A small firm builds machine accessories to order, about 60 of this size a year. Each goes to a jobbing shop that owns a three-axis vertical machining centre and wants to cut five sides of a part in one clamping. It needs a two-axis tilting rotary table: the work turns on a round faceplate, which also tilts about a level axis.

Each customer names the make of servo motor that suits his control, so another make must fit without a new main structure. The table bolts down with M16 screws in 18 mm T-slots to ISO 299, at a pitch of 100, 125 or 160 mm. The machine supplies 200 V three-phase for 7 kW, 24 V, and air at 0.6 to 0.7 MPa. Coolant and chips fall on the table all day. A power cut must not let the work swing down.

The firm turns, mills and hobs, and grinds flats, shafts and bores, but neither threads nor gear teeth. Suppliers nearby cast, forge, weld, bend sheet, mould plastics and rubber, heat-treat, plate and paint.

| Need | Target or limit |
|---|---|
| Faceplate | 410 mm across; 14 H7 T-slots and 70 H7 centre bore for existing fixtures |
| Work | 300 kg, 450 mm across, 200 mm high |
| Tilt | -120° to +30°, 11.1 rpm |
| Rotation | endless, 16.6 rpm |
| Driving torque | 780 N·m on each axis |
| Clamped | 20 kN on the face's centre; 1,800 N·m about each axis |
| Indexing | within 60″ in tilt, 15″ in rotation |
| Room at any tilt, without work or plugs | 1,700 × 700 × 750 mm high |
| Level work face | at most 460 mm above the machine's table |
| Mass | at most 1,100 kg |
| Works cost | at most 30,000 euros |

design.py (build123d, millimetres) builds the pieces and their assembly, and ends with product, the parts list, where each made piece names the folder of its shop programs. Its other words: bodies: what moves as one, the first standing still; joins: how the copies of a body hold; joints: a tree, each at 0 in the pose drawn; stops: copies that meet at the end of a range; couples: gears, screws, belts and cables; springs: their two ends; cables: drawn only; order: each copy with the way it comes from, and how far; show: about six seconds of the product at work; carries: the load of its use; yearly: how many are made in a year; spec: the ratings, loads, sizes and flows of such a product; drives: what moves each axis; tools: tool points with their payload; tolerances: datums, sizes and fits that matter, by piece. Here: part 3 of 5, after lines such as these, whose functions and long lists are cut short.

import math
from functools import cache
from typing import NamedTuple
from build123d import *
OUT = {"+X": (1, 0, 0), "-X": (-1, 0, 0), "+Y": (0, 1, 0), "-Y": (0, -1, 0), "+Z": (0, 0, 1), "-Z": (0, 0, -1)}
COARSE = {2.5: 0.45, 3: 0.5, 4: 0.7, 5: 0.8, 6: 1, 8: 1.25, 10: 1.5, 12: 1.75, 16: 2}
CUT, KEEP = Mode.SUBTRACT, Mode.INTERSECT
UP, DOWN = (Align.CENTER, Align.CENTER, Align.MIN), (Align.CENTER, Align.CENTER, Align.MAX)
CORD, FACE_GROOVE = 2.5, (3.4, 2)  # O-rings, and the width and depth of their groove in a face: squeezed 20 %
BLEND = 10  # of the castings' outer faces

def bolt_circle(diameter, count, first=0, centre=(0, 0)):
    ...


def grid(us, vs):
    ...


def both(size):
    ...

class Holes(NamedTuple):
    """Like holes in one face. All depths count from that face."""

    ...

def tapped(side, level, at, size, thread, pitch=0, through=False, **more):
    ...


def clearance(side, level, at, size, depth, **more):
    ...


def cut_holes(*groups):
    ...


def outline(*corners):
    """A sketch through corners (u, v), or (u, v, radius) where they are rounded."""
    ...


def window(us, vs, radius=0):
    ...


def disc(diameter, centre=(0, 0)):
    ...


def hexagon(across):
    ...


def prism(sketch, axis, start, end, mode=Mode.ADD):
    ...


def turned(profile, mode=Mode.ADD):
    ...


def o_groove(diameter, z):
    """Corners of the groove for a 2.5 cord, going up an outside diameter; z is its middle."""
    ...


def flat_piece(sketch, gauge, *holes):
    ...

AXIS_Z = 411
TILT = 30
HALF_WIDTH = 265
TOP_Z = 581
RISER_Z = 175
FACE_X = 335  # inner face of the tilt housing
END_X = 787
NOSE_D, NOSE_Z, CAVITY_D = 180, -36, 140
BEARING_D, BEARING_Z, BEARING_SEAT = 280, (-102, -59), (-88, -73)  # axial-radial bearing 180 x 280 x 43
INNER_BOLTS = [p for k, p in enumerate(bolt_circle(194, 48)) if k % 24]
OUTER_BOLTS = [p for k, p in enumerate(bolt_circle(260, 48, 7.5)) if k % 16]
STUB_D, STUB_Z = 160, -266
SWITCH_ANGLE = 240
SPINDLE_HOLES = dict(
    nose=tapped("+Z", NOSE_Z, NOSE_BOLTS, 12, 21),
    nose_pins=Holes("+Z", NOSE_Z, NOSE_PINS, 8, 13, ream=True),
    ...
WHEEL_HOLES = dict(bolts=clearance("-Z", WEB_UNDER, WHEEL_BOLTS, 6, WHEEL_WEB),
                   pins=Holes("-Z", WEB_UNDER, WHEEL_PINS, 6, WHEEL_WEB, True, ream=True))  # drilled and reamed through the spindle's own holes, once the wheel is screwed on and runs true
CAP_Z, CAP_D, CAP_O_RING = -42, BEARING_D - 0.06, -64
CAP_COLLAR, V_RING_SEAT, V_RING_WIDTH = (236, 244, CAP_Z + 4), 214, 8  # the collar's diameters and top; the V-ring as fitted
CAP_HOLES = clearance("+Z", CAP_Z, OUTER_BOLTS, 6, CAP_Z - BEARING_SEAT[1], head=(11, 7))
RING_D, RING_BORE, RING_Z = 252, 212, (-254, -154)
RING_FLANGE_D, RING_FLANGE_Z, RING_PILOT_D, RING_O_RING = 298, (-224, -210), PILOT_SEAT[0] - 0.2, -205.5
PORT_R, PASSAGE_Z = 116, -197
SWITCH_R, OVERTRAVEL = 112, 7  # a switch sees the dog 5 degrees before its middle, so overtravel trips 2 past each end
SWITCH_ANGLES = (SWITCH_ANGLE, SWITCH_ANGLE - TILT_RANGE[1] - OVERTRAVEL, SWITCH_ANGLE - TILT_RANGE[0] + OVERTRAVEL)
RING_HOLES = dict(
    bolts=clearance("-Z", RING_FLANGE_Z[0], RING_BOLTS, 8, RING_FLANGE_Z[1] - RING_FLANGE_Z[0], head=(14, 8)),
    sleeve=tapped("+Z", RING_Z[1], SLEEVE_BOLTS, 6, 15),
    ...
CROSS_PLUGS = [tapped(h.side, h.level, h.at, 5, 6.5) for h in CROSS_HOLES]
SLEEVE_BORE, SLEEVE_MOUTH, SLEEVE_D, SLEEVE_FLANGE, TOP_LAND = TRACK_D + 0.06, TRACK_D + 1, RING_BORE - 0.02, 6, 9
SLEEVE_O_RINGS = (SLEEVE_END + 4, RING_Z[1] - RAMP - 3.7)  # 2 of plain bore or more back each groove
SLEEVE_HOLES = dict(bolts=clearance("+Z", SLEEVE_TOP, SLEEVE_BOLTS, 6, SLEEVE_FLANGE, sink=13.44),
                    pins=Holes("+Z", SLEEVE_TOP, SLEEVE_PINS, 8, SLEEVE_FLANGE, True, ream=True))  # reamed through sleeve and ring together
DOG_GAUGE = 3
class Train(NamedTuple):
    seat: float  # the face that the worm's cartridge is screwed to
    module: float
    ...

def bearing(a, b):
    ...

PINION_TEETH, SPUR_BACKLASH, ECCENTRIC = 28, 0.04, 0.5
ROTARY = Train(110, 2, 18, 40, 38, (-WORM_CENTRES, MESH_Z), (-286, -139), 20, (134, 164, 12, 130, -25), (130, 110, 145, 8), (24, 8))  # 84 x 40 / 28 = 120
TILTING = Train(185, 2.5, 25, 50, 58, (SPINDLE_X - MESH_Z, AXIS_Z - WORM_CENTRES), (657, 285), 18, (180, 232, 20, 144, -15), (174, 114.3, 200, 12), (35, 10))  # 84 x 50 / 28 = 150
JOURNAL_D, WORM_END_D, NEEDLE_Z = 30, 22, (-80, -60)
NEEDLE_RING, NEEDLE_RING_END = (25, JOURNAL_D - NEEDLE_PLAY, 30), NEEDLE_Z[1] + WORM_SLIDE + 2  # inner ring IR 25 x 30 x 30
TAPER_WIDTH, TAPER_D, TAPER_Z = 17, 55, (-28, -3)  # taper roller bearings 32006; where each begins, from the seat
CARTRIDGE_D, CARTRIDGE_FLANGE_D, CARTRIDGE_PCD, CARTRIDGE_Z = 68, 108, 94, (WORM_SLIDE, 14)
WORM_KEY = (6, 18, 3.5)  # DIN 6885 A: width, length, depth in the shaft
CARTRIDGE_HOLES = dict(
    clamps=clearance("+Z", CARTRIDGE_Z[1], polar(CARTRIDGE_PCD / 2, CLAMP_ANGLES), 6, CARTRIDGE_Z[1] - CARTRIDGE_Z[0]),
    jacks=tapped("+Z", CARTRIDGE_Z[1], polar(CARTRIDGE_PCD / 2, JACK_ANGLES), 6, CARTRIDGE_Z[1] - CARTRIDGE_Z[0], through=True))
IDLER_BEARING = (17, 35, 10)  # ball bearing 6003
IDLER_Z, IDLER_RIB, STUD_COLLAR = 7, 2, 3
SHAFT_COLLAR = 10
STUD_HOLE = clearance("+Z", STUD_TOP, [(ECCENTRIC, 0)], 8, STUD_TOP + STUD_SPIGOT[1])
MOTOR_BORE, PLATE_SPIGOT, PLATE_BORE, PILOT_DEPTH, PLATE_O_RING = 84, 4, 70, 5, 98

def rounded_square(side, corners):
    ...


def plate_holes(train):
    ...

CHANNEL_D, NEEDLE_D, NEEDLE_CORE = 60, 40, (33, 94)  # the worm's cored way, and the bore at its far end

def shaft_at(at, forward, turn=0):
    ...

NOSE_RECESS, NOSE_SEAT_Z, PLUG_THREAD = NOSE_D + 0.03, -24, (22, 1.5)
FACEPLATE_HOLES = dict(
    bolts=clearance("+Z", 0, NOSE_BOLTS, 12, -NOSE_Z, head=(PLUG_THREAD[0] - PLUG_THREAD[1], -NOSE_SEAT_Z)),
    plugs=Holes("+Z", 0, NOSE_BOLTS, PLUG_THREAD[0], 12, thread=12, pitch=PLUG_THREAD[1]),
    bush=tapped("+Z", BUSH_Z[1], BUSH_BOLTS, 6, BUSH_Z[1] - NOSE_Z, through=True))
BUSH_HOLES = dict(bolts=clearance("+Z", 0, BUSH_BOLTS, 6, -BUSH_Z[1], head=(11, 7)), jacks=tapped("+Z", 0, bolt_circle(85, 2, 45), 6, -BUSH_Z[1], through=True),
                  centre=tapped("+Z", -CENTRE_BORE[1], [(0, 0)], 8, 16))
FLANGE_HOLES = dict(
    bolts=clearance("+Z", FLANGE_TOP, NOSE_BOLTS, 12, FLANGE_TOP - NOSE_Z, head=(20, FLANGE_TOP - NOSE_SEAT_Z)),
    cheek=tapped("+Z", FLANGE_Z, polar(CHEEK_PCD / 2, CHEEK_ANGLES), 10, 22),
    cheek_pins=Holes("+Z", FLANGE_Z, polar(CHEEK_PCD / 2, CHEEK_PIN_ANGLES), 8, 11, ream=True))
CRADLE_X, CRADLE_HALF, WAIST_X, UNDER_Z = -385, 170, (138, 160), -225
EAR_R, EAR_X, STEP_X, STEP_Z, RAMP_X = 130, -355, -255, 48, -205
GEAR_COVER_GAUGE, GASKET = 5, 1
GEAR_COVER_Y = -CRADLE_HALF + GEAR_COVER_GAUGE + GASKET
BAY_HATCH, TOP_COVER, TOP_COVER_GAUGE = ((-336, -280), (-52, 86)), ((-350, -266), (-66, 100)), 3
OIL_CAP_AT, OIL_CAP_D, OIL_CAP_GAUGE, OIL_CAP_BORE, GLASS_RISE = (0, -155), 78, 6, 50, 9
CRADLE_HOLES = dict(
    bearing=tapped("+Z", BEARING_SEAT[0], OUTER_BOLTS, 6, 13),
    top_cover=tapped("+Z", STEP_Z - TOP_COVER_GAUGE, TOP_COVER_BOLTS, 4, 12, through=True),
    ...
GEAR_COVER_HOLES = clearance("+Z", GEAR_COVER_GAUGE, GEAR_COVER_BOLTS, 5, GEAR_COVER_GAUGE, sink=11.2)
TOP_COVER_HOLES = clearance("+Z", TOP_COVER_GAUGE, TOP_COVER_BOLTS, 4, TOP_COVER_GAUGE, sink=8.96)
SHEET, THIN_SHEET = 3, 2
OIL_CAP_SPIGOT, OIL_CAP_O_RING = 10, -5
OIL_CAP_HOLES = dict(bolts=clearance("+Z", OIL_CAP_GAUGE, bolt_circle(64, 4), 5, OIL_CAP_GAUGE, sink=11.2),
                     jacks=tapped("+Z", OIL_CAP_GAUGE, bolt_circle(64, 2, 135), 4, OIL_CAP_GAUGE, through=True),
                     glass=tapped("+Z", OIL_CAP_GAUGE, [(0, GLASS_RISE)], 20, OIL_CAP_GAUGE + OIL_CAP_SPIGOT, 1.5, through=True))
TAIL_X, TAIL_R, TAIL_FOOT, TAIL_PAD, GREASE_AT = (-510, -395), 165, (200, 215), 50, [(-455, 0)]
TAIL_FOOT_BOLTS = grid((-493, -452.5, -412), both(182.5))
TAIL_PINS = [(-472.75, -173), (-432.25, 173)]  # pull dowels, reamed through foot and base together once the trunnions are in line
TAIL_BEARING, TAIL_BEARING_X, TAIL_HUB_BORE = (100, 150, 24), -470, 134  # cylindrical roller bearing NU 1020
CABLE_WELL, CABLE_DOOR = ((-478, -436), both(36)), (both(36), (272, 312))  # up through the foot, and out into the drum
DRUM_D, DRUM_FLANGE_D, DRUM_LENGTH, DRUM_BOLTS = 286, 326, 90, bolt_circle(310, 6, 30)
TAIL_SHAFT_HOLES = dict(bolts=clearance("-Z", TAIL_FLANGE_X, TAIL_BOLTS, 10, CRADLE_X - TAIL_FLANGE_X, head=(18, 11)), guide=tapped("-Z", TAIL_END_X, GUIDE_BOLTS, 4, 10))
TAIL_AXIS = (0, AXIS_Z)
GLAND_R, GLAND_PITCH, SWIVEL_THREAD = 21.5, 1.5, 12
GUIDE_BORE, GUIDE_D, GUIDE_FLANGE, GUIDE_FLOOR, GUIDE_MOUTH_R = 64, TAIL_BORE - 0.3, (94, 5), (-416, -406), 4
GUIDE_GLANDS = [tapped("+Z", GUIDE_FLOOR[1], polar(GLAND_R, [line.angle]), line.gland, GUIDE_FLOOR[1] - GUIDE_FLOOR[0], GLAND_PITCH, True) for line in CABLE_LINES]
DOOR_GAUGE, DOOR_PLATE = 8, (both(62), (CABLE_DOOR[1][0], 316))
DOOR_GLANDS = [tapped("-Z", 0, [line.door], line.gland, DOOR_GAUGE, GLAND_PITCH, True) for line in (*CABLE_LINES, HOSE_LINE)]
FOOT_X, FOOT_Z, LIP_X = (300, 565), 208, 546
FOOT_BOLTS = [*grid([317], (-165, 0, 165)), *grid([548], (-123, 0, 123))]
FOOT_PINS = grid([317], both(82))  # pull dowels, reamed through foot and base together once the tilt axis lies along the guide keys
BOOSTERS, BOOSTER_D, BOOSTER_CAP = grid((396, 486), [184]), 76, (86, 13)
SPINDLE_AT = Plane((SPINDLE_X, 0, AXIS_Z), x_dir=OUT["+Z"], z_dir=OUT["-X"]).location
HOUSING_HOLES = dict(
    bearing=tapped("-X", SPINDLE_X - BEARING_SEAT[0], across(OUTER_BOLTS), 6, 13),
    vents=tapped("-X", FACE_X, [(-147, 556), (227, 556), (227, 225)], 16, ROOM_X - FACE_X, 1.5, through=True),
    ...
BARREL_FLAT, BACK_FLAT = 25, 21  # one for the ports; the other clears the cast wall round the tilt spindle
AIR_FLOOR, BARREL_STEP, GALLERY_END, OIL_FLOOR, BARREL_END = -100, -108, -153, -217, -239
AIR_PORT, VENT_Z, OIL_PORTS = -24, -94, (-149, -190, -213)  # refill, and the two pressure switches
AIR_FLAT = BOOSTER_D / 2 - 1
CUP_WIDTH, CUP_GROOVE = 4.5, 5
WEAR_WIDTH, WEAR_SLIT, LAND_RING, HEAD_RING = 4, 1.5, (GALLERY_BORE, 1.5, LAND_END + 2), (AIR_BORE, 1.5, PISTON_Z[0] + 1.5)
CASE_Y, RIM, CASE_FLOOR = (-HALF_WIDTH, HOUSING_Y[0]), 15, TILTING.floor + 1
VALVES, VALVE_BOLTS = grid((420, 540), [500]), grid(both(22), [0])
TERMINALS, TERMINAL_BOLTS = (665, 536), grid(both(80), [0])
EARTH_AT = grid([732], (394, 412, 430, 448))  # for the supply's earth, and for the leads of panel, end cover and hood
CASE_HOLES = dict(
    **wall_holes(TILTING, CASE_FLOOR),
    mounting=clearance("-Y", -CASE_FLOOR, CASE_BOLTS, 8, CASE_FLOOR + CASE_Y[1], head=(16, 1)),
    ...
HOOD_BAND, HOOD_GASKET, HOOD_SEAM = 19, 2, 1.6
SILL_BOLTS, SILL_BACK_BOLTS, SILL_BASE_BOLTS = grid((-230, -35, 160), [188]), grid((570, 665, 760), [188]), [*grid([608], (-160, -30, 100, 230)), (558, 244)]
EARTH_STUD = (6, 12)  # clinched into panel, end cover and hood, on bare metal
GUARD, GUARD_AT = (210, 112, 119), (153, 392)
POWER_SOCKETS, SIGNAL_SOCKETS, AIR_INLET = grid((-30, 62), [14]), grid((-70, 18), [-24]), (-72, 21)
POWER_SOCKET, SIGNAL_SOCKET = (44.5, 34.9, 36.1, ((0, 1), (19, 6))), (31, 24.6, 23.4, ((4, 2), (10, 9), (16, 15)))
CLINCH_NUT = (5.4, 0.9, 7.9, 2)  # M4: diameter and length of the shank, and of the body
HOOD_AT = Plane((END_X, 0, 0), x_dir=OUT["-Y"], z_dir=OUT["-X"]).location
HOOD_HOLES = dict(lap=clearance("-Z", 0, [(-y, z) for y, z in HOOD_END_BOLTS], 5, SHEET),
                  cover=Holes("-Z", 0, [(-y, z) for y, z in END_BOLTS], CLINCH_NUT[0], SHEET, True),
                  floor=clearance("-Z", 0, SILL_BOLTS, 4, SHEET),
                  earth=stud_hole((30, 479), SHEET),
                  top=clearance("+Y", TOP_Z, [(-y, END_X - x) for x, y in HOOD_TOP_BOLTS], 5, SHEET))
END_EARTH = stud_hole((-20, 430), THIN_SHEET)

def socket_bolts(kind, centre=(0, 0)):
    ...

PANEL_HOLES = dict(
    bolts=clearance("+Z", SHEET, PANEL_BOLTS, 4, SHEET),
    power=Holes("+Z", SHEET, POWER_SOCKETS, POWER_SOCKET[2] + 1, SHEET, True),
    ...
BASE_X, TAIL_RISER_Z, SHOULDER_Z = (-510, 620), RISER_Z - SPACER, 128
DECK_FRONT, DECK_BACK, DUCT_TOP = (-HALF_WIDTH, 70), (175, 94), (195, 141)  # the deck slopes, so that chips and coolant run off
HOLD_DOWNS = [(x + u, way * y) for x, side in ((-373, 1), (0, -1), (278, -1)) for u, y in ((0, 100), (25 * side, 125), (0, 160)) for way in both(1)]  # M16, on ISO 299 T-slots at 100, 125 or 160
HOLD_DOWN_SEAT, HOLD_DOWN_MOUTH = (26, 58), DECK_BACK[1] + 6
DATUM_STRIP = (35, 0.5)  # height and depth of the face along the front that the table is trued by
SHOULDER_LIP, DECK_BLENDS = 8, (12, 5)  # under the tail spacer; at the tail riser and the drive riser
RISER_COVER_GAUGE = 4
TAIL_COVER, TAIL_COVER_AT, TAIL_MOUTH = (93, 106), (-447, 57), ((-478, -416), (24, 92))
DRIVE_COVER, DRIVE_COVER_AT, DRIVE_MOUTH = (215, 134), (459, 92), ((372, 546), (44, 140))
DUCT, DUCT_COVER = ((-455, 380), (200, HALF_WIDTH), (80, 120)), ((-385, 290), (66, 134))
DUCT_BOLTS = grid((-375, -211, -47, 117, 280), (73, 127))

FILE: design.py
DRIVE_WELL = ((552, 590), (186, 225))  # from the hood down into the riser
END_POCKETS, END_POCKET_Z, END_POCKET_DEPTH = ((-240, -90), both(40), (90, 240)), (31, 58), 20
END_HATCH, HATCH_COVER = ((168, 220), (84, 134)), ((146, 244), (64, 156))
HATCH_BOLTS = grid((155, 235), (73, 147))
KEY_SLOTS, KEY_SLOT = (-447, 550), (70, 18, 7)  # for guide keys 18 h7, which come loose with the table and are left out
UNDER_POCKETS = [(xs, ys, z) for xs in ((-334, -196), (-176, -40), (15, 118), (138, 239)) for ys, z in (((-236, -12), 32), ((12, 236), 42))]  # the base stands on the ribs between them
TIE_RIBS = (((-480, -414), 52, (-462, -432)), ((296, 560), 78, (400, 520)))  # across the risers' floors: x, top, and holes for cable ties


def riser_bolts(size, centre=(0, 0)):
    return grid([centre[0] + u for u in both(size[0] / 2 - 9.5)], [centre[1] + v for v in both(size[1] / 2 - 9.5)])


def riser_cover_seats():
    return [Pos(*at) * window(both(size[0] / 2 + 1), both(size[1] / 2 + 1), 11) for size, at in ((TAIL_COVER, TAIL_COVER_AT), (DRIVE_COVER, DRIVE_COVER_AT))]


def duct_cover_seat():
    (x0, x1), (z0, z1) = DUCT_COVER
    return window((x0 - 1, x1 + 1), (z0 - 1, z1 + 1), 9)


def key_slot(x):
    return window((x - KEY_SLOT[0] / 2, x + KEY_SLOT[0] / 2), both(KEY_SLOT[1] / 2), 6.5)


RISER_BOLTS = riser_bolts(TAIL_COVER, TAIL_COVER_AT) + riser_bolts(DRIVE_COVER, DRIVE_COVER_AT)
BASE_HOLES = dict(
    hold_downs=Holes("+Z", HOLD_DOWN_MOUTH, HOLD_DOWNS, 18, HOLD_DOWN_MOUTH, True, head=(HOLD_DOWN_SEAT[0], HOLD_DOWN_MOUTH - HOLD_DOWN_SEAT[1])),
    tail=tapped("+Z", TAIL_RISER_Z, TAIL_FOOT_BOLTS, 16, 29),
    tail_pins=Holes("+Z", TAIL_RISER_Z, TAIL_PINS, 10, 20, ream=True),
    housing=tapped("+Z", RISER_Z, FOOT_BOLTS, 16, 28),
    housing_pins=Holes("+Z", RISER_Z, FOOT_PINS, 12, 19, ream=True),
    hood_floor=tapped("+Z", RISER_Z, SILL_BASE_BOLTS, 5, 10),
    keys=tapped("-Z", KEY_SLOT[2], grid(KEY_SLOTS, [0]), 6, 12),
    front_covers=tapped("-Y", RISER_COVER_GAUGE - HALF_WIDTH, RISER_BOLTS, 6, 10),
    lifting=tapped("-Y", -HALF_WIDTH, grid((-352, 586), [50]), 16, 26, sink=20),
    ties=Holes("-Y", -8, [(x, top - 13) for xs, top, holes in TIE_RIBS for x in holes], 9, 16, True),
    back_covers=tapped("+Y", HALF_WIDTH - RISER_COVER_GAUGE, RISER_BOLTS, 6, 10),
    back_lifting=tapped("+Y", HALF_WIDTH, grid((-352, 586), [40]), 16, 26, sink=20),
    drive_drain=Holes("+Y", HALF_WIDTH, [(330, 27.5)], 8, 41, True),  # level with the risers' floors
    tail_drain=Holes("+Y", HALF_WIDTH, [(-394, 27.5)], 8, 21, True),
    duct=tapped("+Y", HALF_WIDTH - RISER_COVER_GAUGE, DUCT_BOLTS, 5, 10),
    hatch=tapped("+X", BASE_X[1], HATCH_BOLTS, 6, 11))


def base_form(stock=0):
    """The cast faces of the base; its sides and ends run on, to be machined."""
    past, lean = 15, 2
    wide = HALF_WIDTH + past
    slope = (DECK_BACK[1] - DECK_FRONT[1]) / (DECK_BACK[0] - DECK_FRONT[0])
    fall = (TAIL_RISER_Z - SHOULDER_LIP - SHOULDER_Z) / (HALF_WIDTH - TAIL_FOOT[0])
    with BuildPart() as tail:
        half = [(wide, -stock), (wide, SHOULDER_Z - past * fall), (TAIL_FOOT[0] + 0.3, TAIL_RISER_Z - SHOULDER_LIP, BLEND), (TAIL_FOOT[0], TAIL_RISER_Z + stock)]
        prism(outline(*half, *[(-y, *rest) for y, *rest in half[::-1]]), "X", BASE_X[0] - past, TAIL_X[1] + 10)
        prism(outline((BASE_X[0] - past, -stock), (TAIL_X[1] + lean * 1.6, -stock), (TAIL_X[1], TAIL_RISER_Z + stock), (BASE_X[0] - past, TAIL_RISER_Z + stock)), "Y", *both(wide), KEEP)
    with BuildPart() as form:
        prism(outline((-wide, -stock), (wide, -stock), (wide, DUCT_TOP[1]), (*DUCT_TOP, 8), (*DECK_BACK, 12), (-wide, DECK_FRONT[1] - past * slope)), "X", TAIL_X[1] - 10, FOOT_X[0] + 10)
        add(tail.part)
        prism(outline((FOOT_X[0] - lean * 1.7, -stock), (BASE_X[1] + past, -stock), (BASE_X[1] + past, RISER_Z + stock), (FOOT_X[0], RISER_Z + stock)), "Y", *both(wide))
        for way, radius in zip(both(1), DECK_BLENDS):
            deck = form.faces().filter_by(GeomType.PLANE).filter_by(lambda f: 0.99 < f.normal_at().Z < 0.9999)[0]
            fillet([e for e in deck.edges() if abs(e.tangent_at().Y) > 0.9 and way * e.center().X > 0], radius)
    return form.part


@cache
def base_rooms():
    """The cored rooms of both risers, and the duct between them"""
    past = HALF_WIDTH + 10
    with BuildPart() as rooms:
        half = [(245, TAIL_MOUTH[1][0]), (245, TAIL_MOUTH[1][1] + 4), (150, 138)]
        prism(outline(*half, *[(-y, z) for y, z in half[::-1]]), "X", *TAIL_MOUTH[0])
        prism(window((TAIL_MOUTH[0][1] - 10, -388), (TAIL_MOUTH[1][0], 58), 8), "Y", *both(245))
        prism(window(*TAIL_MOUTH, 8), "Y", *both(past))
        prism(window(*CABLE_WELL, 8), "Z", 100, RISER_Z)
        prism(outline((293, 24, 8), (590, 24, 8), (590, 140, 8), (335, 140, 8), (335, 58, 8), (293, 58, 8)), "Y", *both(225))
        prism(window(*DRIVE_MOUTH, 10), "Y", *both(past))
        prism(window(*DRIVE_WELL, 8), "Z", 100, RISER_Z + 10)
        prism(window(*END_HATCH, 8), "X", 580, BASE_X[1] + 10)
        prism(window((DUCT[1][0], 245), DUCT[2], 8), "X", *DUCT[0])
        prism(window((DUCT_COVER[0][0] + 20, DUCT_COVER[0][1] - 20), DUCT[2], 8), "Y", DUCT[1][0] + 20, past)
        for xs, top, holes in TIE_RIBS:
            prism(window(xs, (0, top)), "Y", *both(8), CUT)
    with BuildPart() as pockets:
        for ys in END_POCKETS:
            prism(window(ys, END_POCKET_Z, 4), "X", BASE_X[0] - 10, BASE_X[0] + END_POCKET_DEPTH)
            prism(window(ys, END_POCKET_Z, 4), "X", BASE_X[1] - END_POCKET_DEPTH, BASE_X[1] + 10)
    with BuildPart() as reliefs:
        for xs, ys, z in UNDER_POCKETS:
            prism(window(xs, ys, 16), "Z", -10, z)
    return rooms.part, pockets.part, reliefs.part


@cache
def make_base():
    with BuildPart() as base:
        add(base_form())
        prism(window(BASE_X, both(HALF_WIDTH)), "Z", 0, RISER_Z, KEEP)
        prism(window(BASE_X, (0, DATUM_STRIP[0])), "Y", -HALF_WIDTH, DATUM_STRIP[1] - HALF_WIDTH, CUT)
        for room in base_rooms():
            add(room, mode=CUT)
        for seat in riser_cover_seats():
            prism(seat, "Y", -HALF_WIDTH, RISER_COVER_GAUGE - HALF_WIDTH, CUT)
        for seat in (*riser_cover_seats(), duct_cover_seat()):
            prism(seat, "Y", HALF_WIDTH - RISER_COVER_GAUGE, HALF_WIDTH, CUT)
        for x in KEY_SLOTS:
            prism(key_slot(x), "Z", 0, KEY_SLOT[2], CUT)
        cut_holes(*BASE_HOLES.values())
    return base.part


def riser_cover(size):
    return flat_piece(window(both(size[0] / 2), both(size[1] / 2), 10), RISER_COVER_GAUGE, clearance("+Z", RISER_COVER_GAUGE, riser_bolts(size), 6, RISER_COVER_GAUGE))

@cache
def make_tail_riser_cover():
    return riser_cover(TAIL_COVER)


@cache
def make_drive_riser_cover():
    return riser_cover(DRIVE_COVER)


DUCT_COVER_HOLES = clearance("-Z", 0, DUCT_BOLTS, 5, RISER_COVER_GAUGE, sink=11.2)


@cache
def make_duct_cover():
    return flat_piece(window(*DUCT_COVER, 8), RISER_COVER_GAUGE, DUCT_COVER_HOLES)


@cache
def make_hatch_cover():
    return flat_piece(window(*HATCH_COVER, 8), SHEET, clearance("+Z", SHEET, HATCH_BOLTS, 6, SHEET))


# ---------------------------------------------------------------- bought parts

HEX_KEY = {2.5: 1.5, 3: 2.5, 4: 3, 5: 4, 6: 5, 8: 6, 10: 8, 12: 10, 16: 14}
CAP_HEAD = {3: 5.5, 4: 7, 5: 8.5, 6: 10, 8: 13, 10: 16, 12: 18, 16: 24}
BUTTON_HEAD = {2.5: (4.7, 1.4), 3: (5.7, 1.65), 4: (7.6, 2.2), 5: (9.5, 2.75), 6: (10.5, 3.3), 8: (14, 4.4)}
WASHERS = {"ISO7089 M16": (17, 30, 3), "ISO 7094 washer M8": (9, 28, 3), "ISO 7094 washer M12": (13.5, 44, 4), "DIN 988 shim ring 17 x 24 x 2": (17.1, 24, IDLER_RIB),
           "ISO 8738 washer 16 x 24 x 3": (16.1, 24, STUD_COLLAR)}
BONDED, O_RING_LIFT = 1, FACE_GROOVE[1] / 2


def sleeve(bore, outside, z0, z1):
    return [(bore, z0), (outside, z0), (outside, z1), (bore, z1)]


def turned_part(profile, *holes):
    with BuildPart() as part:
        turned(profile)
        cut_holes(*holes)
    return part.part


@cache
def screw(standard, d, length):
    tip = min(0.6, d / 10)
    shank = [(0, -length), (d, -length, tip)]
    top, key = 0, HEX_KEY[d] * (1 if standard == "ISO4762" else 0.8)
    with BuildPart() as part:
        if standard == "ISO4762":
            top = d
            turned([*shank, (d, 0), (CAP_HEAD[d], 0), (CAP_HEAD[d], top, d / 10), (0, top)])
        elif standard == "ISO7380":
            head, top = BUTTON_HEAD[d]
            turned([*shank, (d, 0), (head, 0), (head, top), (0, top)])
            radius = ((head / 2) ** 2 + top**2) / (2 * top)
            with BuildPart(mode=CUT):
                Cylinder(head, top, align=UP)
                with Locations((0, 0, 1.15 * top - radius)):
                    Sphere(radius, mode=CUT)
        elif standard == "ISO10642":
            turned([*shank, (d, -0.62 * d), (2.24 * d, 0), (0, 0)])
        else:
            key = d / 2
            turned([*shank, (d, 0), (0, 0)])
        prism(hexagon(key), "Z", top - d / 2, top, CUT)
    return part.part


@cache
def plug(d, length):
    with BuildPart() as part:
        turned([(0, -length), (d, -length, 0.8), (d, 0, 0.5), (0, 0)])
        prism(hexagon(d // 2), "Z", -length / 2, 0, CUT)
    return part.part


@cache
def dowel(d, length):
    return turned_part([(0, 0), (d, 0, d / 10), (d, length, d / 10), (0, length)])


PULL_THREAD = (6, 10)


@cache
def pull_dowel(d, length):
    m6 = d + 0.01
    return turned_part([(0, 0), (m6, 0, d / 10), (m6, length, d / 10), (0, length)], tapped("+Z", length, [(0, 0)], *PULL_THREAD))


@cache
def washer(bore, outside, gauge):
    return turned_part(sleeve(bore, outside, 0, gauge))


@cache
def o_ring(bore):
    with BuildPart() as ring:
        Torus((bore + CORD) / 2, CORD / 2)
    return ring.part


@cache
def lip_seal(shaft, bore, width):
    """The open side, which faces the oil, is z = 0."""
    return turned_part([(bore + 0.3, 0, 0.5), (bore + 0.3, width), (shaft + 2, width), (shaft + 2, width - 3), (shaft - 0.6, 3), (shaft + 2, 1), (shaft + 7, 1), (shaft + 7, width - 3), (bore - 5, width - 3), (bore - 5, 0)])


@cache
def v_ring():
    """As fitted, stretched from a free bore of 198. Its back is z = 0, and its lip points down and outward."""
    return turned_part([(V_RING_SEAT + d, z) for d, z in ((-1, 0), (8, 0), (11, -4), (4, -4.5), (13, 0.5 - V_RING_WIDTH), (12, -0.5 - V_RING_WIDTH), (-1, -5.5))])


@cache
def cup_seal(bore, section):
    """The lips are at z = 0, toward the pressure."""
    root, middle = bore - 2 * section, bore - section
    return turned_part([(root, 0), (root + 1.6, 0), (middle, CUP_WIDTH / 2), (bore - 1.6, 0), (bore, 0), (bore + section / 5, 0.7), (bore - 0.3, CUP_WIDTH), (root, CUP_WIDTH)])


@cache
def guide_ring(bore, section):
    with BuildPart() as ring:
        turned([(bore - 2 * section, 0), (bore - 0.05, 0), (bore - 0.05, WEAR_WIDTH), (bore - 2 * section, WEAR_WIDTH)])
        prism(window((0, bore), both(WEAR_SLIT / 2)), "Z", 0, WEAR_WIDTH, CUT)
    return ring.part


RACE_D, INNER_RING_D, RING_PLAY, BEARING_BOLT_SINK = 208, 244, 0.05, 6.5


@cache
def main_inner_ring():
    low, high = BEARING_SEAT[0] - RING_PLAY, BEARING_SEAT[1] + RING_PLAY
    return turned_part([(NOSE_D, BEARING_Z[0], 1), (INNER_RING_D, BEARING_Z[0], 1), (INNER_RING_D, low), (RACE_D, low), (RACE_D, high), (INNER_RING_D, high), (INNER_RING_D, BEARING_Z[1], 1), (NOSE_D, BEARING_Z[1], 1)],
                       Holes("+Z", BEARING_Z[1], INNER_BOLTS, 7, BEARING_Z[1] - BEARING_Z[0], True, head=(11, BEARING_BOLT_SINK)))


@cache
def main_outer_ring():
    """Grease goes from the groove round it through three holes to the rollers."""
    middle = sum(BEARING_SEAT) / 2
    with BuildPart() as ring:
        turned([(RACE_D + 2 * RING_PLAY, BEARING_SEAT[0]), (BEARING_D, BEARING_SEAT[0], 1), *o_groove(BEARING_D, middle), (BEARING_D, BEARING_SEAT[1], 1), (RACE_D + 2 * RING_PLAY, BEARING_SEAT[1])])
        cut_holes(Holes("+Z", BEARING_SEAT[1], OUTER_BOLTS, 7, BEARING_SEAT[1] - BEARING_SEAT[0], True))
        with Locations((0, 0, middle)), PolarLocations(0, 3, 3.75):
            Cylinder(1.5, BEARING_D / 2, rotation=(0, 90, 0), align=UP, mode=CUT)
    return ring.part


TAPER_RACE, CUP_START = (50, 45), 4


@cache
def taper_cone():
    return turned_part([(JOURNAL_D, 0), (41, 0), (TAPER_RACE[0], CUP_START), (TAPER_RACE[1], TAPER_WIDTH), (JOURNAL_D, TAPER_WIDTH, 0.5)])


@cache
def taper_cup():
    return turned_part([(TAPER_RACE[0] + 2 * RING_PLAY, CUP_START), (TAPER_D, CUP_START), (TAPER_D, TAPER_WIDTH, 0.5), (TAPER_RACE[1] + 2 * RING_PLAY, TAPER_WIDTH)])


@cache
def needle_bearing():
    return turned_part([(JOURNAL_D, NEEDLE_Z[0]), (NEEDLE_D, NEEDLE_Z[0], 0.3), (NEEDLE_D, NEEDLE_Z[1], 0.3), (JOURNAL_D, NEEDLE_Z[1], 0.5)])


@cache
def needle_ring():
    bore, track, width = NEEDLE_RING
    return turned_part([(bore, 0), (track, 0, 1), (track, width, 1), (bore, width)])


IDLER_RACE, TAIL_RACE = 22.8, 113


@cache
def idler_inner_ring():
    return turned_part(sleeve(IDLER_BEARING[0], IDLER_RACE, 0, IDLER_BEARING[2]))


def shielded(race, land, outside, width, recess):
    bore = race + 2 * RING_PLAY
    return turned_part([(bore, recess), (land, recess), (land, 0), (outside, 0, 0.3), (outside, width, 0.3), (land, width), (land, width - recess), (bore, width - recess)])


@cache
def idler_outer_ring():
    return shielded(IDLER_RACE, 31, *IDLER_BEARING[1:], 0.3)


@cache
def tail_inner_ring():
    return turned_part(sleeve(TAIL_BEARING[0], TAIL_RACE, 0, TAIL_BEARING[2]))


@cache
def tail_outer_ring():
    return shielded(TAIL_RACE, 136, *TAIL_BEARING[1:], 3)


WORM_NUT = (45, 9)


@cache
def lock_nut(thread, outside, width):
    with BuildPart() as nut:
        turned([(thread, 0), (outside, 0, width / 4), (outside, width, 0.5), (thread, width)])
        with PolarLocations(outside / 2, 4):
            Box(outside / 12, outside / 10, width, align=UP, mode=CUT)
    return nut.part


@cache
def parallel_key():
    with BuildPart() as key:
        with BuildSketch(Plane.YZ.offset(WORM_END_D / 2 - WORM_KEY[2])):
            SlotOverall(WORM_KEY[1], WORM_KEY[0], rotation=90)
        extrude(amount=WORM_KEY[0])
    return key.part


class Motor(NamedTuple):
    """An AC servo; z = 0 is its flange, and its plugs stand on the +y side."""

    train: Train
    flange: float  # thickness
    length: float
    encoder: tuple  # diameter, length
    end_screw: int

    @property
    def plugs(self):
        """The mouths of the power plug and the encoder plug."""
        return (0, self.train.flange[0] / 2 + 30, 25 - self.length), (0, self.encoder[0] / 2 + 30, -self.length - 20)

    def core(self, play=0):
        """Section of the rotor behind the shaft's collar."""
        d, neck = self.train.flange[0] / 2 + 2 * play, self.train.shaft[0] + 6 + 2 * play
        return [(0, 0.6 * -self.length - play), (d, 0.6 * -self.length - play), (d, play - 35), (neck, play - 35), (neck, SHAFT_COLLAR)]

    @property
    def shaft_end(self):
        return self.train.teeth_z[1] - 1 - self.train.flange_z


ROTARY_MOTOR, TILT_MOTOR = Motor(ROTARY, 14, 216, (96, 95), 8), Motor(TILTING, 18, 300, (110, 50), 12)  # the rotary motor's brake takes 40 of the 95, behind both plugs


@cache
def stator(m):
    square, pilot, circle, size = m.train.flange
    with BuildPart() as case:
        prism(rounded_square(square, m.train.plate[1]), "Z", -m.flange, 0)
        cut_holes(clearance("+Z", 0, bolt_circle(circle, 4, 45), size, m.flange))
        with BuildSketch(Plane.XY.offset(-m.length)):
            RegularPolygon(square / 2, 8, major_radius=False, rotation=22.5)
        extrude(amount=m.length - m.flange)
        turned([(0, PILOT_DEPTH), (pilot, PILOT_DEPTH, 0.5), (pilot, 0), (m.encoder[0], 0), (m.encoder[0], -m.length - m.encoder[1], 3), (0, -m.length - m.encoder[1])])
        for (x, y, z), d in zip(m.plugs, (32, 22)):
            prism(disc(d, (x, z)), "Y", 0, y - 12)
            prism(disc(d - 10, (x, z)), "Y", 0, y)
        turned([*m.core(RING_PLAY), (0, SHAFT_COLLAR)], CUT)
    return case.part


@cache
def rotor(m):
    d, key = m.train.shaft
    with BuildPart() as shaft:
        turned([*m.core(), (d, SHAFT_COLLAR), (d, m.shaft_end, 1), (0, m.shaft_end)])
        with BuildSketch(Plane.YZ):
            with Locations((0, (SHAFT_COLLAR + m.shaft_end) / 2)):
                SlotOverall(m.shaft_end - SHAFT_COLLAR - 6, key, rotation=90)
        extrude(amount=d / 2 + 3)
        cut_holes(Holes("+Z", m.shaft_end, [(0, 0)], m.end_screw, 24))
    return shaft.part


@cache
def sight_glass():
    with BuildPart() as glass:
        turned([(0, -9), (20, -9, 0.8), (20, 0), (27, 0), (27, 2), (0, 2)])
        prism(hexagon(23), "Z", 2, 8)
        turned([(0, 5), (15, 5), (18, 8), (0, 8)], CUT)
    return glass.part


@cache
def drain_plug():
    with BuildPart() as part:
        turned([(0, -10.5), (16, -10.5, 0.8), (16, 0), (20, 0), (20, 1.5), (21, 1.5), (21, 4.5, 0.5), (0, 4.5)])
        prism(hexagon(8), "Z", -3, 4.5, CUT)
    return part.part


FITTING_THREAD, AIR_THREAD, BANJO_MOUTH, NIPPLE_LENGTH = 8, (5, 4), (16, 0, 12), 20
PRESSURE_LEAD, INLET_LENGTH, SOCKET_BACK = (9.5, 0, 24), 20, 14
CUP_LENGTH, CUP_SPOUT = 90, 10  # an oil cup takes what its booster pushes back, and what the brake's oil grows when warm
INLET_THREAD, INLET_NUT = 13, (24, 8)


def port_thread(d=10, length=FITTING_THREAD):
    return [(0, -length), (d, -length, 0.5), (d, 0)]


@cache
def banjo(*stud):
    with BuildPart() as fitting:
        turned([*port_thread(*stud), (14, 0), (14, 18), (0, 18)])
        prism(hexagon(12), "Z", 18, 22)
        prism(disc(9, (0, BANJO_MOUTH[2])), "X", 0, BANJO_MOUTH[0])
    return fitting.part


@cache
def nipple():
    with BuildPart() as fitting:
        turned([*port_thread(), (10, NIPPLE_LENGTH), (0, NIPPLE_LENGTH)])
        prism(hexagon(14), "Z", 0, 6)
    return fitting.part


@cache
def breather():
    with BuildPart() as part:
        turned([*port_thread(), (10, 3), (8, 6), (0, 6)])
        prism(hexagon(12), "Z", 0, 3)
    return part.part


@cache
def grease_nipple():
    with BuildPart() as part:
        turned([*port_thread(), (10, 1), (0, 1)])
        prism(hexagon(12), "Z", 0, 3)
        turned([(0, 0.5), (8, 3), (0, 3)], CUT)
    return part.part


@cache
def pressure_switch():
    with BuildPart() as switch:
        turned([*port_thread(), (10, 7), (2 * PRESSURE_LEAD[0], 7), (2 * PRESSURE_LEAD[0], 30, 1), (0, 30)])
        prism(hexagon(17), "Z", 0, 7)
    return switch.part


@cache
def oil_cup():
    with BuildPart() as cup:
        turned([(0, -CUP_LENGTH), (9, -CUP_LENGTH), (9, CUP_SPOUT - CUP_LENGTH), (20, CUP_SPOUT - CUP_LENGTH, 2), (20, -14), (22, -14), (22, 0), (26, 0), (26, 3, 0.5), (0, 3)])
        prism(hexagon(10), "Z", -3, 3, CUT)
    return cup.part


@cache
def air_inlet():
    with BuildPart() as inlet:
        turned([(0, -INLET_LENGTH), (14, -INLET_LENGTH), (14, -INLET_THREAD), (16, -INLET_THREAD), (16, 0), (0, 0)])
        prism(hexagon(19), "Z", 0, 14)
        turned([(0, 14), (13.2, 14), (12.5, 3), (8, 3), (8, -4), (0, -4)], CUT)  # Rc1/4
    return inlet.part


@cache
def inlet_nut():
    across, height = INLET_NUT
    with BuildPart() as nut:
        prism(hexagon(across), "Z", 0, height)
        turned([(16, 0), (across, 0), (across + 5.2, 1.5), (across + 5.2, height - 1.5), (across, height), (16, height)], KEEP)
    return nut.part


@cache
def clinch_stud():
    d, length = EARTH_STUD
    return turned_part([(0, 0), (d, 0), (d, length, 0.6), (0, length)])


@cache
def earth_nut():
    with BuildPart() as nut:
        prism(hexagon(10), "Z", 0, 5.2)
        turned([(6, 0), (10, 0), (12, 0.8), (12, 4.4), (10, 5.2), (6, 5.2)], KEEP)
    return nut.part


GLANDS = {12: (15, 22, 3, 6.5), 16: (19, 25, 4, 10), 20: (22, 28, 6, 12)}  # by thread: across flats, height, and the lines that it grips


@cache
def gland(size):
    across, height, least, bore = GLANDS[size]
    with BuildPart() as part:
        turned([*port_thread(size), (size, height), (0, height)])
        for z0, z1 in ((0, 3.5), (7, height - 4)):
            prism(hexagon(across), "Z", z0, z1)
        cut_holes(Holes("+Z", height, [(0, 0)], bore, height + FITTING_THREAD))
    return part.part


SWIVEL_BARREL, SWIVEL_ENDS = 22, (-22, 36)


def swivel_core(play=0):
    return [(0, 6 - play), (13 + 2 * play, 6 - play), (13 + 2 * play, 16 + play), (10 + 2 * play, 16 + play), (10 + 2 * play, SWIVEL_ENDS[1]), (0, SWIVEL_ENDS[1])]


@cache
def swivel_body():
    with BuildPart() as body:
        turned([(0, SWIVEL_ENDS[0]), (9, SWIVEL_ENDS[0], 0.5), (9, -10), (SWIVEL_THREAD, -10, 0.5), (SWIVEL_THREAD, 0), (16, 0), (16, SWIVEL_BARREL, 0.5), (0, SWIVEL_BARREL)])
        prism(hexagon(17), "Z", 0, 8)
        turned(swivel_core(RING_PLAY), CUT)
    return body.part


@cache
def swivel_stem():
    return turned_part(swivel_core())


@cache
def clinch_nut():
    shank, depth, body, height = CLINCH_NUT
    return turned_part([(4, -depth), (shank, -depth), (shank, 0), (body, 0), (body, height), (4, height)])


LUG_GAUGE, LUG_MOUTH, TOOTHED_GAUGE = 1, (18, 0, 3), 0.7


@cache
def cable_lug():
    with BuildPart() as lug:
        prism(disc(11), "Z", 0, LUG_GAUGE)
        prism(window((0, 12), both(2.5)), "Z", 0, LUG_GAUGE)
        prism(disc(5.5, LUG_MOUTH[1:]), "X", 10, LUG_MOUTH[0])
        cut_holes(clearance("+Z", LUG_GAUGE, [(0, 0)], 6, LUG_GAUGE))
    return lug.part


@cache
def socket(kind, key):
    flange, screws, shell, circles = kind
    contacts = [p for diameter, count in circles for p in bolt_circle(diameter, count, key)]
    with BuildPart() as box:
        prism(window(both(flange / 2), both(flange / 2), 4), "Z", 0, SHEET)
        turned([(0, -SOCKET_BACK), (shell, -SOCKET_BACK), (shell, 0), (shell + 2, 0), (shell + 2, 18, 0.5), (shell - 3, 18), (shell - 3, 6), (0, 6)])
        with Locations(*[(x, y, 6) for x, y in contacts]):
            Cylinder(1.8 if kind == POWER_SOCKET else 0.5, 8, align=UP)
        prism(window((shell / 2 - 2.5, shell / 2), both(1)), "Z", 6, 17)
        cut_holes(clearance("+Z", SHEET, socket_bolts(kind), 3, SHEET))
    return box.part


VALVE_FOOT, VALVE_IN, VALVE_OUT, VALVE_LEAD = 4, (27, 12, 39), (0, -22, 14), (0, 42, 26)
PUSH_IN = (8, 12)  # the supply runs right through each valve, between two push-in ports
SUPPLY_PORTS = [Holes(side, way * VALVE_IN[0], [VALVE_IN[1:]], *PUSH_IN) for side, way in (("-X", -1), ("+X", 1))]


@cache
def valve():
    with BuildPart() as body:
        prism(window(both(30), both(14), 3), "Z", 0, VALVE_FOOT)
        prism(window(both(15), (-14, 24), 2), "Z", 0, 48)
        prism(window(both(13), (24, 56), 3), "Z", 2, VALVE_LEAD[2])
        prism(disc(13, VALVE_IN[1:]), "X", *both(VALVE_IN[0]))
        prism(disc(11, (0, VALVE_OUT[2])), "Y", VALVE_OUT[1], 0)
        prism(disc(9, (0, 36)), "Y", -26, 0)
        cut_holes(clearance("+Z", VALVE_FOOT, VALVE_BOLTS, 4, VALVE_FOOT), *SUPPLY_PORTS)
    return body.part


@cache
def air_plug():
    d, depth = PUSH_IN
    return turned_part([(0, -depth), (d + 0.04, -depth, 0.5), (d + 0.04, 2), (11, 2), (11, 12, 1), (0, 12)])


WAYS, WAY_PITCH, STRIP_HALF, STRIP_DEPTH, STRIP_RAIL = 12, 11, 15, 28, 2


def way_x(k):
    return (k - (WAYS - 1) / 2) * WAY_PITCH


@cache
def terminal_strip():
    with BuildPart() as strip:
        prism(window(both(86), both(STRIP_HALF - 3), 2), "Z", 0, STRIP_RAIL)
        prism(window(both(WAYS * WAY_PITCH / 2), both(STRIP_HALF)), "Z", STRIP_RAIL, STRIP_DEPTH)
        cut_holes(clearance("+Z", STRIP_RAIL, TERMINAL_BOLTS, 4, STRIP_RAIL), Holes("+Z", STRIP_DEPTH, grid([way_x(k) for k in range(WAYS)], both(10)), 4, 6))
    return strip.part


SWITCH_BODY, SWITCH_GAUGE = ((96, 126), both(9)), 10


@cache
def proximity_switch():
    """Drawn in place on the brake ring's x axis."""
    return flat_piece(window(*SWITCH_BODY, 2), SWITCH_GAUGE, clearance("+Z", SWITCH_GAUGE, grid([SWITCH_R + 8], both(5)), 3, SWITCH_GAUGE))


# ---------------------------------------------------------------- where the pieces stand

FRAME = Location()
CRADLE = Pos(0, 0, AXIS_Z) * Rot(TILT, 0, 0)
FLIP = Rot(180, 0, 0)


def face_x(level, y=0, z=0):
    return Plane((level, y, z), x_dir=OUT["+Y"], z_dir=OUT["+X"]).location


def face_y(level, x=0, z=0):
    """A cover that is placed so has its thickness toward the front."""
    return shaft_at((x, z), -level)


def up(z):
    return Pos(0, 0, z)


def meshed(teeth, centre, turn, other_teeth, other_centre):
    """The turn at which the other gear meshes with this one."""
    line = bearing(centre, other_centre)
    return line + 180 - (180 - teeth * (line - turn)) / other_teeth


class Drive(NamedTuple):
    """One axis: its spindle set, gear train and motor."""

    name: str
    copy: int
    host: str  # the body that carries it
    output: str
    frame: Location  # of the casting
    fixed: Location  # of the spindle set
    turning: Location
    motor: Motor
    worm_turn: float
    switches: tuple

    @property
    def train(self):
        return self.motor.train

    @property
    def idler_turn(self):
        return meshed(self.train.gear, self.train.worm, self.worm_turn, self.train.idler, self.train.idler_at)

    def worm(self, forward=0):
        return self.frame * shaft_at(self.train.worm, forward, self.worm_turn)

    def cartridge(self, forward=0):
        return self.frame * shaft_at(self.train.worm, self.train.seat + forward, self.train.cartridge_turn)

    def stud(self, forward=0):
        return self.frame * shaft_at(self.train.idler_at, self.train.floor + forward, self.train.stud_turn)

    def idler(self):
        return self.frame * shaft_at(self.train.idler_at, self.train.teeth_z[0], self.idler_turn)

    def flange(self):
        return self.frame * shaft_at(self.train.motor, self.train.flange_z)

    def rotor(self, forward):
        return self.frame * shaft_at(self.train.motor, forward, meshed(self.train.idler, self.train.idler_at, self.idler_turn, PINION_TEETH, self.train.motor))

    def tapers(self):
        return [self.cartridge(TAPER_Z[0]), self.cartridge(TAPER_Z[1] + TAPER_WIDTH) * FLIP]

    def idler_bearings(self):
        return [self.stud(STUD_COLLAR + z) for z in (0, IDLER_BEARING[2] + IDLER_RIB)]

    def dog(self):
        return self.turning * Rot(0, 0, SWITCH_ANGLE) * up(STUB_Z) * FLIP

    def switch_places(self):
        return [self.fixed * Rot(0, 0, angle) * up(RING_Z[0]) * FLIP for angle in self.switches]

    def port(self, turn):
        return self.fixed * Pos(-PORT_R, 0, RING_Z[0]) * Rot(0, 0, turn) * FLIP

    def body(self, shaft):
        return f"{self.name.lower()} {shaft}"


C_AXIS = Drive("Rotary", 1, "cradle", "table", CRADLE, CRADLE, CRADLE, ROTARY_MOTOR, 0, SWITCH_ANGLES[:1])
A_AXIS = Drive("Tilt", 2, "frame", "cradle", FRAME, SPINDLE_AT, SPINDLE_AT * Rot(0, 0, -TILT), TILT_MOTOR, 90, SWITCH_ANGLES)
AXES = (C_AXIS, A_AXIS)

TAIL_AT = face_x(0, *TAIL_AXIS)
TAIL_SHAFT_AT = CRADLE * face_x(0)
DRUM_AT = TAIL_AT * up(TAIL_X[0] - DRUM_LENGTH)
OIL_CAP_PLACE = CRADLE * face_y(OIL_CAP_GAUGE - CRADLE_HALF, *OIL_CAP_AT)
GEAR_COVER_AT = CRADLE * face_y(GEAR_COVER_Y - GASKET)
TOP_COVER_AT = CRADLE * up(STEP_Z - TOP_COVER_GAUGE)
FRONT_AT = face_y(CASE_Y[0] - GASKET)
GUARD_X = END_X + THIN_SHEET + GUARD[2]
GUARD_PLACE = face_x(GUARD_X, *GUARD_AT) * Rot(0, 180, 0)
PANEL_AT = face_x(GUARD_X, *GUARD_AT)
DUCT_COVER_AT = face_y(HALF_WIDTH)
BOOSTER_PLACES = [Pos(x, y, TOP_Z) for x, y in BOOSTERS]
VALVE_PLACES = [face_y(-CASE_FLOOR, *at) for at in VALVES]
STRIP_AT = face_y(-CASE_FLOOR, *TERMINALS)
POWER_PLACES, SIGNAL_PLACES = ([PANEL_AT * Pos(u, v, SHEET) for u, v in at] for at in (POWER_SOCKETS, SIGNAL_SOCKETS))
INLET_AT = PANEL_AT * PANEL_HOLES["air"].seats()[0]
HOOD_FRONT_Y = CASE_Y[1] + HOOD_SEAM + SHEET
HOOD_FLOOR_AT = up(RISER_Z)
GLAND_PLATE_AT = face_x(TAIL_X[0] - DOOR_GAUGE)
SWIVEL_AT = TAIL_SHAFT_AT * up(GUIDE_FLOOR[0]) * FLIP
# Panel, end cover and hood: each stud from the sheet's outside, with x the way that its lug points
EARTH_STUDS = [PANEL_AT * Pos(*PANEL_HOLES["earth"].at[0], SHEET) * FLIP, face_x(END_X + THIN_SHEET, *END_EARTH.at[0]) * Rot(0, 180, 0), HOOD_AT * Pos(*HOOD_HOLES["earth"].at[0])]
EARTH_PLACES = [*[at * up(gauge) for at, gauge in zip(EARTH_STUDS, (SHEET, THIN_SHEET, SHEET))], *[face_y(CASE_Y[1], *at) * FLIP for at in EARTH_AT]]
ALONG_Y = Rot(0, 0, 90)
TAGS = [("Cradle-1", CRADLE * face_y(-CRADLE_HALF, -32, -111)), ("Tail housing-1", Pos(-428, 0, TOP_Z) * ALONG_Y), ("Tilt housing-1", Pos(444, 38, TOP_Z)), ("Tilt housing-1", Pos(462, -94, TOP_Z)),
        ("Gear case-1", face_x(FACE_X, -232, 345) * FLIP), ("Gear case-1", Pos(767, -210, TOP_Z)), ("Gear case-1", face_x(END_X, -232, 220))]


def port_at(booster, level, z, turn):
    return booster * Plane((0, level, z), x_dir=OUT["+X"], z_dir=OUT["+Y"]).location * Rot(0, 0, turn)


AIR_BANJOS = [port_at(at, AIR_FLAT, AIR_PORT, 90) for at in BOOSTER_PLACES]
REFILL_BANJOS = [port_at(at, BARREL_FLAT, OIL_PORTS[0], turn) for at, turn in zip(BOOSTER_PLACES, (0, 180))]
BRAKE_BANJOS = [C_AXIS.port(180), A_AXIS.port(90)]
PRESSURE_SWITCHES = [port_at(at, BARREL_FLAT, z, 0) for at in BOOSTER_PLACES for z in OIL_PORTS[1:]]
OUTLETS = [at * up(BARREL_END) * FLIP for at in BOOSTER_PLACES]
CUP_PLACES = HOUSING_HOLES["oil_cups"].seats()


def on(place, holes, lift=None):
    """Where the screws of some holes bear: on the face, or on the floor of the counterbore."""
    return [place * seat for seat in holes.seats(-holes.head[1] if lift is None and holes.head else lift or 0)]


def each(places, holes, lift=None):
    return [seat for place in places for seat in on(place, holes, lift)]


class Standard(NamedTuple):
    """Copies of one catalogue part, by the body that they are fast to."""

    bought: dict
    shape: object
    travel: float
    places: dict


def screws(standard, d, length, **places):
    plated = {"finish": "zinc steel"} if standard in ("ISO7380", "ISO10642") else {}
    return Standard({"bought": f"{standard} M{d}x{length}", **plated}, lambda: screw(standard, d, length), length + 5, places)


def cap_screws(d, length, **places):
    return screws("ISO4762", d, length, **places)


def button_screws(d, length, **places):
    return screws("ISO7380", d, length, **places)


def flat_screws(d, length, **places):
    return screws("ISO10642", d, length, **places)


def dowels(d, length, **places):
    return Standard({"bought": f"ISO2338 {d}x{length}"}, lambda: dowel(d, length), length + 5, places)


def pull_dowels(d, length, **places):
    threads = thread(PULL_THREAD[0], COARSE[PULL_THREAD[0]], length, length - PULL_THREAD[1], False)
    bought = {"bought": f"ISO 8735 hardened pull dowel {d} x {length}", "finish": "steel", "material": "bearing steel 100Cr6", "grams": round(d * d * length / 170), "threads": threads}
    return Standard(bought, lambda: pull_dowel(d, length), length + 5, places)


def washers(name, **places):
    bought = {"bought": name} if name.startswith("ISO7089") else {"bought": name, "finish": "blackened steel", "material": "steel C45"}
    return Standard(bought, lambda: washer(*WASHERS[name]), 30, places)


def o_rings(bore, **places):
    return Standard({"bought": f"ORING {round(bore)}x{CORD}"}, lambda: o_ring(round(bore)), 80, places)


def cup_seals(cup, way):
    """On both boosters' pistons; way is 1 if the pressure is under the cup."""
    bore, section, z = cup
    places = by("clamp", lambda a: [BOOSTER_PLACES[a.copy - 1] * up(z + CUP_GROOVE / 2) * Rot(90 - 90 * way, 0, 0) * up(CUP_GROOVE / 2 - CUP_WIDTH)])
    name = f"U-cup piston seal {bore} x {bore - 2 * section} x {CUP_WIDTH} NBR, low friction, 10 MPa"
    return Standard({"bought": name, "finish": "black rubber", "material": "rubber NBR", "grams": round(bore * section / 80, 1)}, lambda: cup_seal(bore, section), 130, places)


def wear_rings(ring):
    bore, section, z = ring
    name = f"split PTFE guide ring {bore} x {round(bore - 2 * section)} x {WEAR_WIDTH}"
    bought = {"bought": name, "finish": "brown plastic", "material": "PTFE", "grams": round(bore / 25, 1), "flexible": True}
    return Standard(bought, lambda: guide_ring(bore, section), 130, by("clamp", lambda a: [BOOSTER_PLACES[a.copy - 1] * up(z)]))


def bonded_seals(d, outside, **places):
    name = f"bonded sealing washer M{d}, {d + 0.7} x {outside} x {BONDED}"
    return Standard({"bought": name, "finish": "zinc steel", "material": "mild steel S235", "grams": round(outside**2 / 300, 1)}, lambda: washer(d + 0.7, outside, BONDED), 30, places)


def on_seals(place, holes):
    return on(place, holes, BONDED - holes.head[1])


def clinch_nuts(place, *groups):
    return Standard({"bought": "CLINCH M4"}, clinch_nut, 10, {"frame": [at * FLIP for holes in groups for at in on(place, holes, -SHEET)]})


def thread(d, pitch, start, end, male=True):
    return [{"male": male, "d": d, "pitch": pitch, "from": [0, 0, start], "to": [0, 0, end]}]


def fittings(name, shape, threads, grams, finish="brass", material="brass C360", **places):
    return Standard({"bought": name, "finish": finish, "material": material, "grams": grams, "threads": threads}, shape, 20 - threads[0]["to"][2], places)


def plugs(d, pitch, length, kind="socket blanking plug", **places):
    return fittings(f"{kind} M{d} x {pitch}", lambda: plug(d, length), thread(d, pitch, 0, -length), round(d * d * length / 180), **places)


def glands(size):
    across, height, least, most = GLANDS[size]
    places = {body: [at for h in groups if h.d == size for at in on(place, h)] for body, place, groups in (("cradle", TAIL_SHAFT_AT, GUIDE_GLANDS), ("frame", GLAND_PLATE_AT, DOOR_GLANDS))}
    return fittings(f"cable gland M{size} x {GLAND_PITCH} for {least} to {most} mm", lambda: gland(size), thread(size, GLAND_PITCH, 0, -FITTING_THREAD), 2 * size - 8, "chrome", **places)


def by(key, places):
    """Places for each axis, on its host, its output or one of its shafts."""
    return {getattr(a, key) if key in ("host", "output") else a.body(key): places(a) for a in AXES}


PORT_THREAD = thread(10, 1, 0, -FITTING_THREAD)
SOCKET_SCREWS = [at * Pos(u, v, SHEET) for kind, places in ((POWER_SOCKET, POWER_PLACES), (SIGNAL_SOCKET, SIGNAL_PLACES)) for at in places for u, v in socket_bolts(kind)]
END_WASHER = WASHERS["ISO 7094 washer M8"][2]
FOOT_WASHER = WASHERS["ISO7089 M16"][2]
# Screws, plugs and fittings go in with thread locker, which also seals them. The centre bush, and covers without a gasket, lie in liquid sealant
STANDARDS = {
    "Wheel screw": cap_screws(6, 30, **by("output", lambda a: on(a.turning, WHEEL_HOLES["bolts"]))),
    "Wheel dowel": dowels(6, 24, **by("output", lambda a: on(a.turning, WHEEL_HOLES["pins"], -24))),
    "Bearing screw": cap_screws(6, 50, **by("output", lambda a: on(a.turning, SPINDLE_HOLES["bearing"], BEARING_Z[1] - BEARING_Z[0] - BEARING_BOLT_SINK))),
    "Cap screw seal": bonded_seals(6, 10, **by("host", lambda a: on(a.fixed, CAP_HOLES))),
    "Cap screw": cap_screws(6, 50, **by("host", lambda a: on_seals(a.fixed, CAP_HOLES))),
    "Cap O-ring": o_rings(CAP_D - 4, **by("host", lambda a: [a.fixed * up(CAP_O_RING)])),
    "Sleeve O-ring": o_rings(SLEEVE_D - 4, **by("host", lambda a: [a.fixed * up(z) * FLIP for z in SLEEVE_O_RINGS])),
    "Sleeve screw": flat_screws(6, 20, **by("host", lambda a: on(a.fixed, SLEEVE_HOLES["bolts"]))),
    "Sleeve dowel": dowels(8, 16, **by("host", lambda a: on(a.fixed, SLEEVE_HOLES["pins"], -16))),
    "Ring O-ring": o_rings(RING_PILOT_D - 4, **by("host", lambda a: [a.fixed * up(RING_O_RING)])),
    "Ring plug": screws("ISO4026", 5, 5, **by("host", lambda a: [at for h in CROSS_PLUGS for at in on(a.fixed, h, -0.2)])),
    "Bleed plug": plugs(10, 1, 8, "DIN 906 taper plug", **by("host", lambda a: on(a.fixed, RING_HOLES["ports"])[1:])),
    "Ring screw": cap_screws(8, 20, **by("host", lambda a: on(a.fixed, RING_HOLES["bolts"]))),

    "Dog screw": button_screws(4, 10, **by("output", lambda a: on(a.turning, SPINDLE_HOLES["dog"], DOG_GAUGE))),
    "Switch screw": cap_screws(3, 16, **by("host", lambda a: on(a.fixed, RING_HOLES["switches"], SWITCH_GAUGE)[:2 * len(a.switches)])),
    "Brake banjo": fittings("banjo fitting M10 x 1 for 6 mm hose, 25 MPa", banjo, PORT_THREAD, 35, "zinc steel", "steel C45", **by("host", lambda a: [BRAKE_BANJOS[a.copy - 1]])),
    "Nose dowel": dowels(8, 20, **by("output", lambda a: on(a.turning, SPINDLE_HOLES["nose_pins"], -12.5))),
    "Nose screw": cap_screws(12, 30, **by("output", lambda a: on(a.turning, FACEPLATE_HOLES["bolts"]))),
    "Jack screw": screws("ISO4026", 6, 16, **by("host", lambda a: on(a.cartridge(), CARTRIDGE_HOLES["jacks"], 16 - CARTRIDGE_Z[1]))),
    "Clamp screw": cap_screws(6, 25, **by("host", lambda a: on(a.cartridge(), CARTRIDGE_HOLES["clamps"]))),
    "Gear washer": washers("ISO 7094 washer M8", **by("worm", lambda a: [a.worm(a.train.teeth_z[1])])),
    "Gear screw": button_screws(8, 16, **by("worm", lambda a: [a.worm(a.train.teeth_z[1] + END_WASHER)])),
    "Idler spacer": washers("DIN 988 shim ring 17 x 24 x 2", **by("host", lambda a: [a.stud(STUD_COLLAR + IDLER_BEARING[2])])),
    "Idler washer": washers("ISO 8738 washer 16 x 24 x 3", **by("host", lambda a: [a.stud() * Pos(ECCENTRIC, 0) * up(STUD_COLLAR) * FLIP])),
    "Idler screw": button_screws(8, 45, **by("host", lambda a: on(a.stud(), STUD_HOLE))),
    "Rotary motor screw": cap_screws(8, 25, cradle=on(C_AXIS.flange(), plate_holes(ROTARY)["motor"], ROTARY_MOTOR.flange)),
    "Tilt motor screw": cap_screws(12, 35, frame=on(A_AXIS.flange(), plate_holes(TILTING)["motor"], TILT_MOTOR.flange)),
    "Rotary pilot O-ring": o_rings(ROTARY.flange[1], cradle=[C_AXIS.flange() * up(O_RING_LIFT)]),
    "Tilt pilot O-ring": o_rings(TILTING.flange[1], frame=[A_AXIS.flange() * up(O_RING_LIFT)]),
    "Plate O-ring": o_rings(PLATE_O_RING, **by("host", lambda a: [a.flange() * up(a.train.plate[2] - O_RING_LIFT)])),
    "Plate screw seal": bonded_seals(8, 14, cradle=on(CRADLE, CRADLE_HOLES["plate"]), frame=on(FRAME, CASE_HOLES["plate"])),
    "Rotary plate screw": cap_screws(8, 30, cradle=on_seals(CRADLE, CRADLE_HOLES["plate"])),
    "Tilt plate screw": cap_screws(8, 35, frame=on_seals(FRAME, CASE_HOLES["plate"])),
    "Rotary pinion washer": washers("ISO 7094 washer M8", **{"rotary motor": [C_AXIS.rotor(ROTARY.teeth_z[1])]}),
    "Rotary pinion screw": button_screws(8, 20, **{"rotary motor": [C_AXIS.rotor(ROTARY.teeth_z[1] + END_WASHER)]}),
    "Tilt pinion washer": washers("ISO 7094 washer M12", **{"tilt motor": [A_AXIS.rotor(TILTING.teeth_z[1])]}),
    "Tilt pinion screw": cap_screws(12, 25, **{"tilt motor": [A_AXIS.rotor(TILTING.teeth_z[1] + WASHERS["ISO 7094 washer M12"][2])]}),
    "Faceplate plug": plugs(*PLUG_THREAD, 10, "DIN 906 taper plug", table=on(CRADLE, FACEPLATE_HOLES["plugs"], -0.5)),
    "Bush screw": cap_screws(6, 25, table=on(CRADLE, BUSH_HOLES["bolts"])),
    "Cheek dowel": dowels(8, 18, cradle=on(A_AXIS.turning, FLANGE_HOLES["cheek_pins"], -10)),
    "Cheek screw": cap_screws(10, 35, cradle=on(CRADLE, CRADLE_HOLES["cheek_heads"], -CRADLE_HOLES["cheek_heads"].depth))._replace(travel=110),
    "Tail shaft screw": cap_screws(10, 30, cradle=on(TAIL_SHAFT_AT, TAIL_SHAFT_HOLES["bolts"])),
    "Gear cover screw": flat_screws(5, 14, cradle=on(GEAR_COVER_AT, GEAR_COVER_HOLES)),
    "Top cover screw": flat_screws(4, 10, cradle=on(TOP_COVER_AT, TOP_COVER_HOLES)),
    "Back cover screw": button_screws(5, 10, cradle=on(CRADLE, CRADLE_HOLES["back_cover"], SHEET)),
    "Floor cover screw": button_screws(5, 10, cradle=on(CRADLE, CRADLE_HOLES["floor"], SHEET)),
    "Oil cap O-ring": o_rings(OIL_CAP_BORE - 4, cradle=[OIL_CAP_PLACE * up(OIL_CAP_O_RING) * FLIP]),
    "Oil cap screw": flat_screws(5, 16, cradle=on(OIL_CAP_PLACE, OIL_CAP_HOLES["bolts"])),
    "Sight glass": fittings("oil sight glass M20 x 1.5", sight_glass, thread(20, 1.5, 0, -9), 30, "chrome", cradle=on(OIL_CAP_PLACE, OIL_CAP_HOLES["glass"]), frame=on(FRAME, CASE_HOLES["glass"])),
    "Drain plug": fittings("DIN 908 collar plug M16 x 1.5, with sealing ring", drain_plug, thread(16, 1.5, 0, -10.5), 25, "zinc steel", "steel C45", cradle=on(CRADLE, CRADLE_HOLES["drain"])),
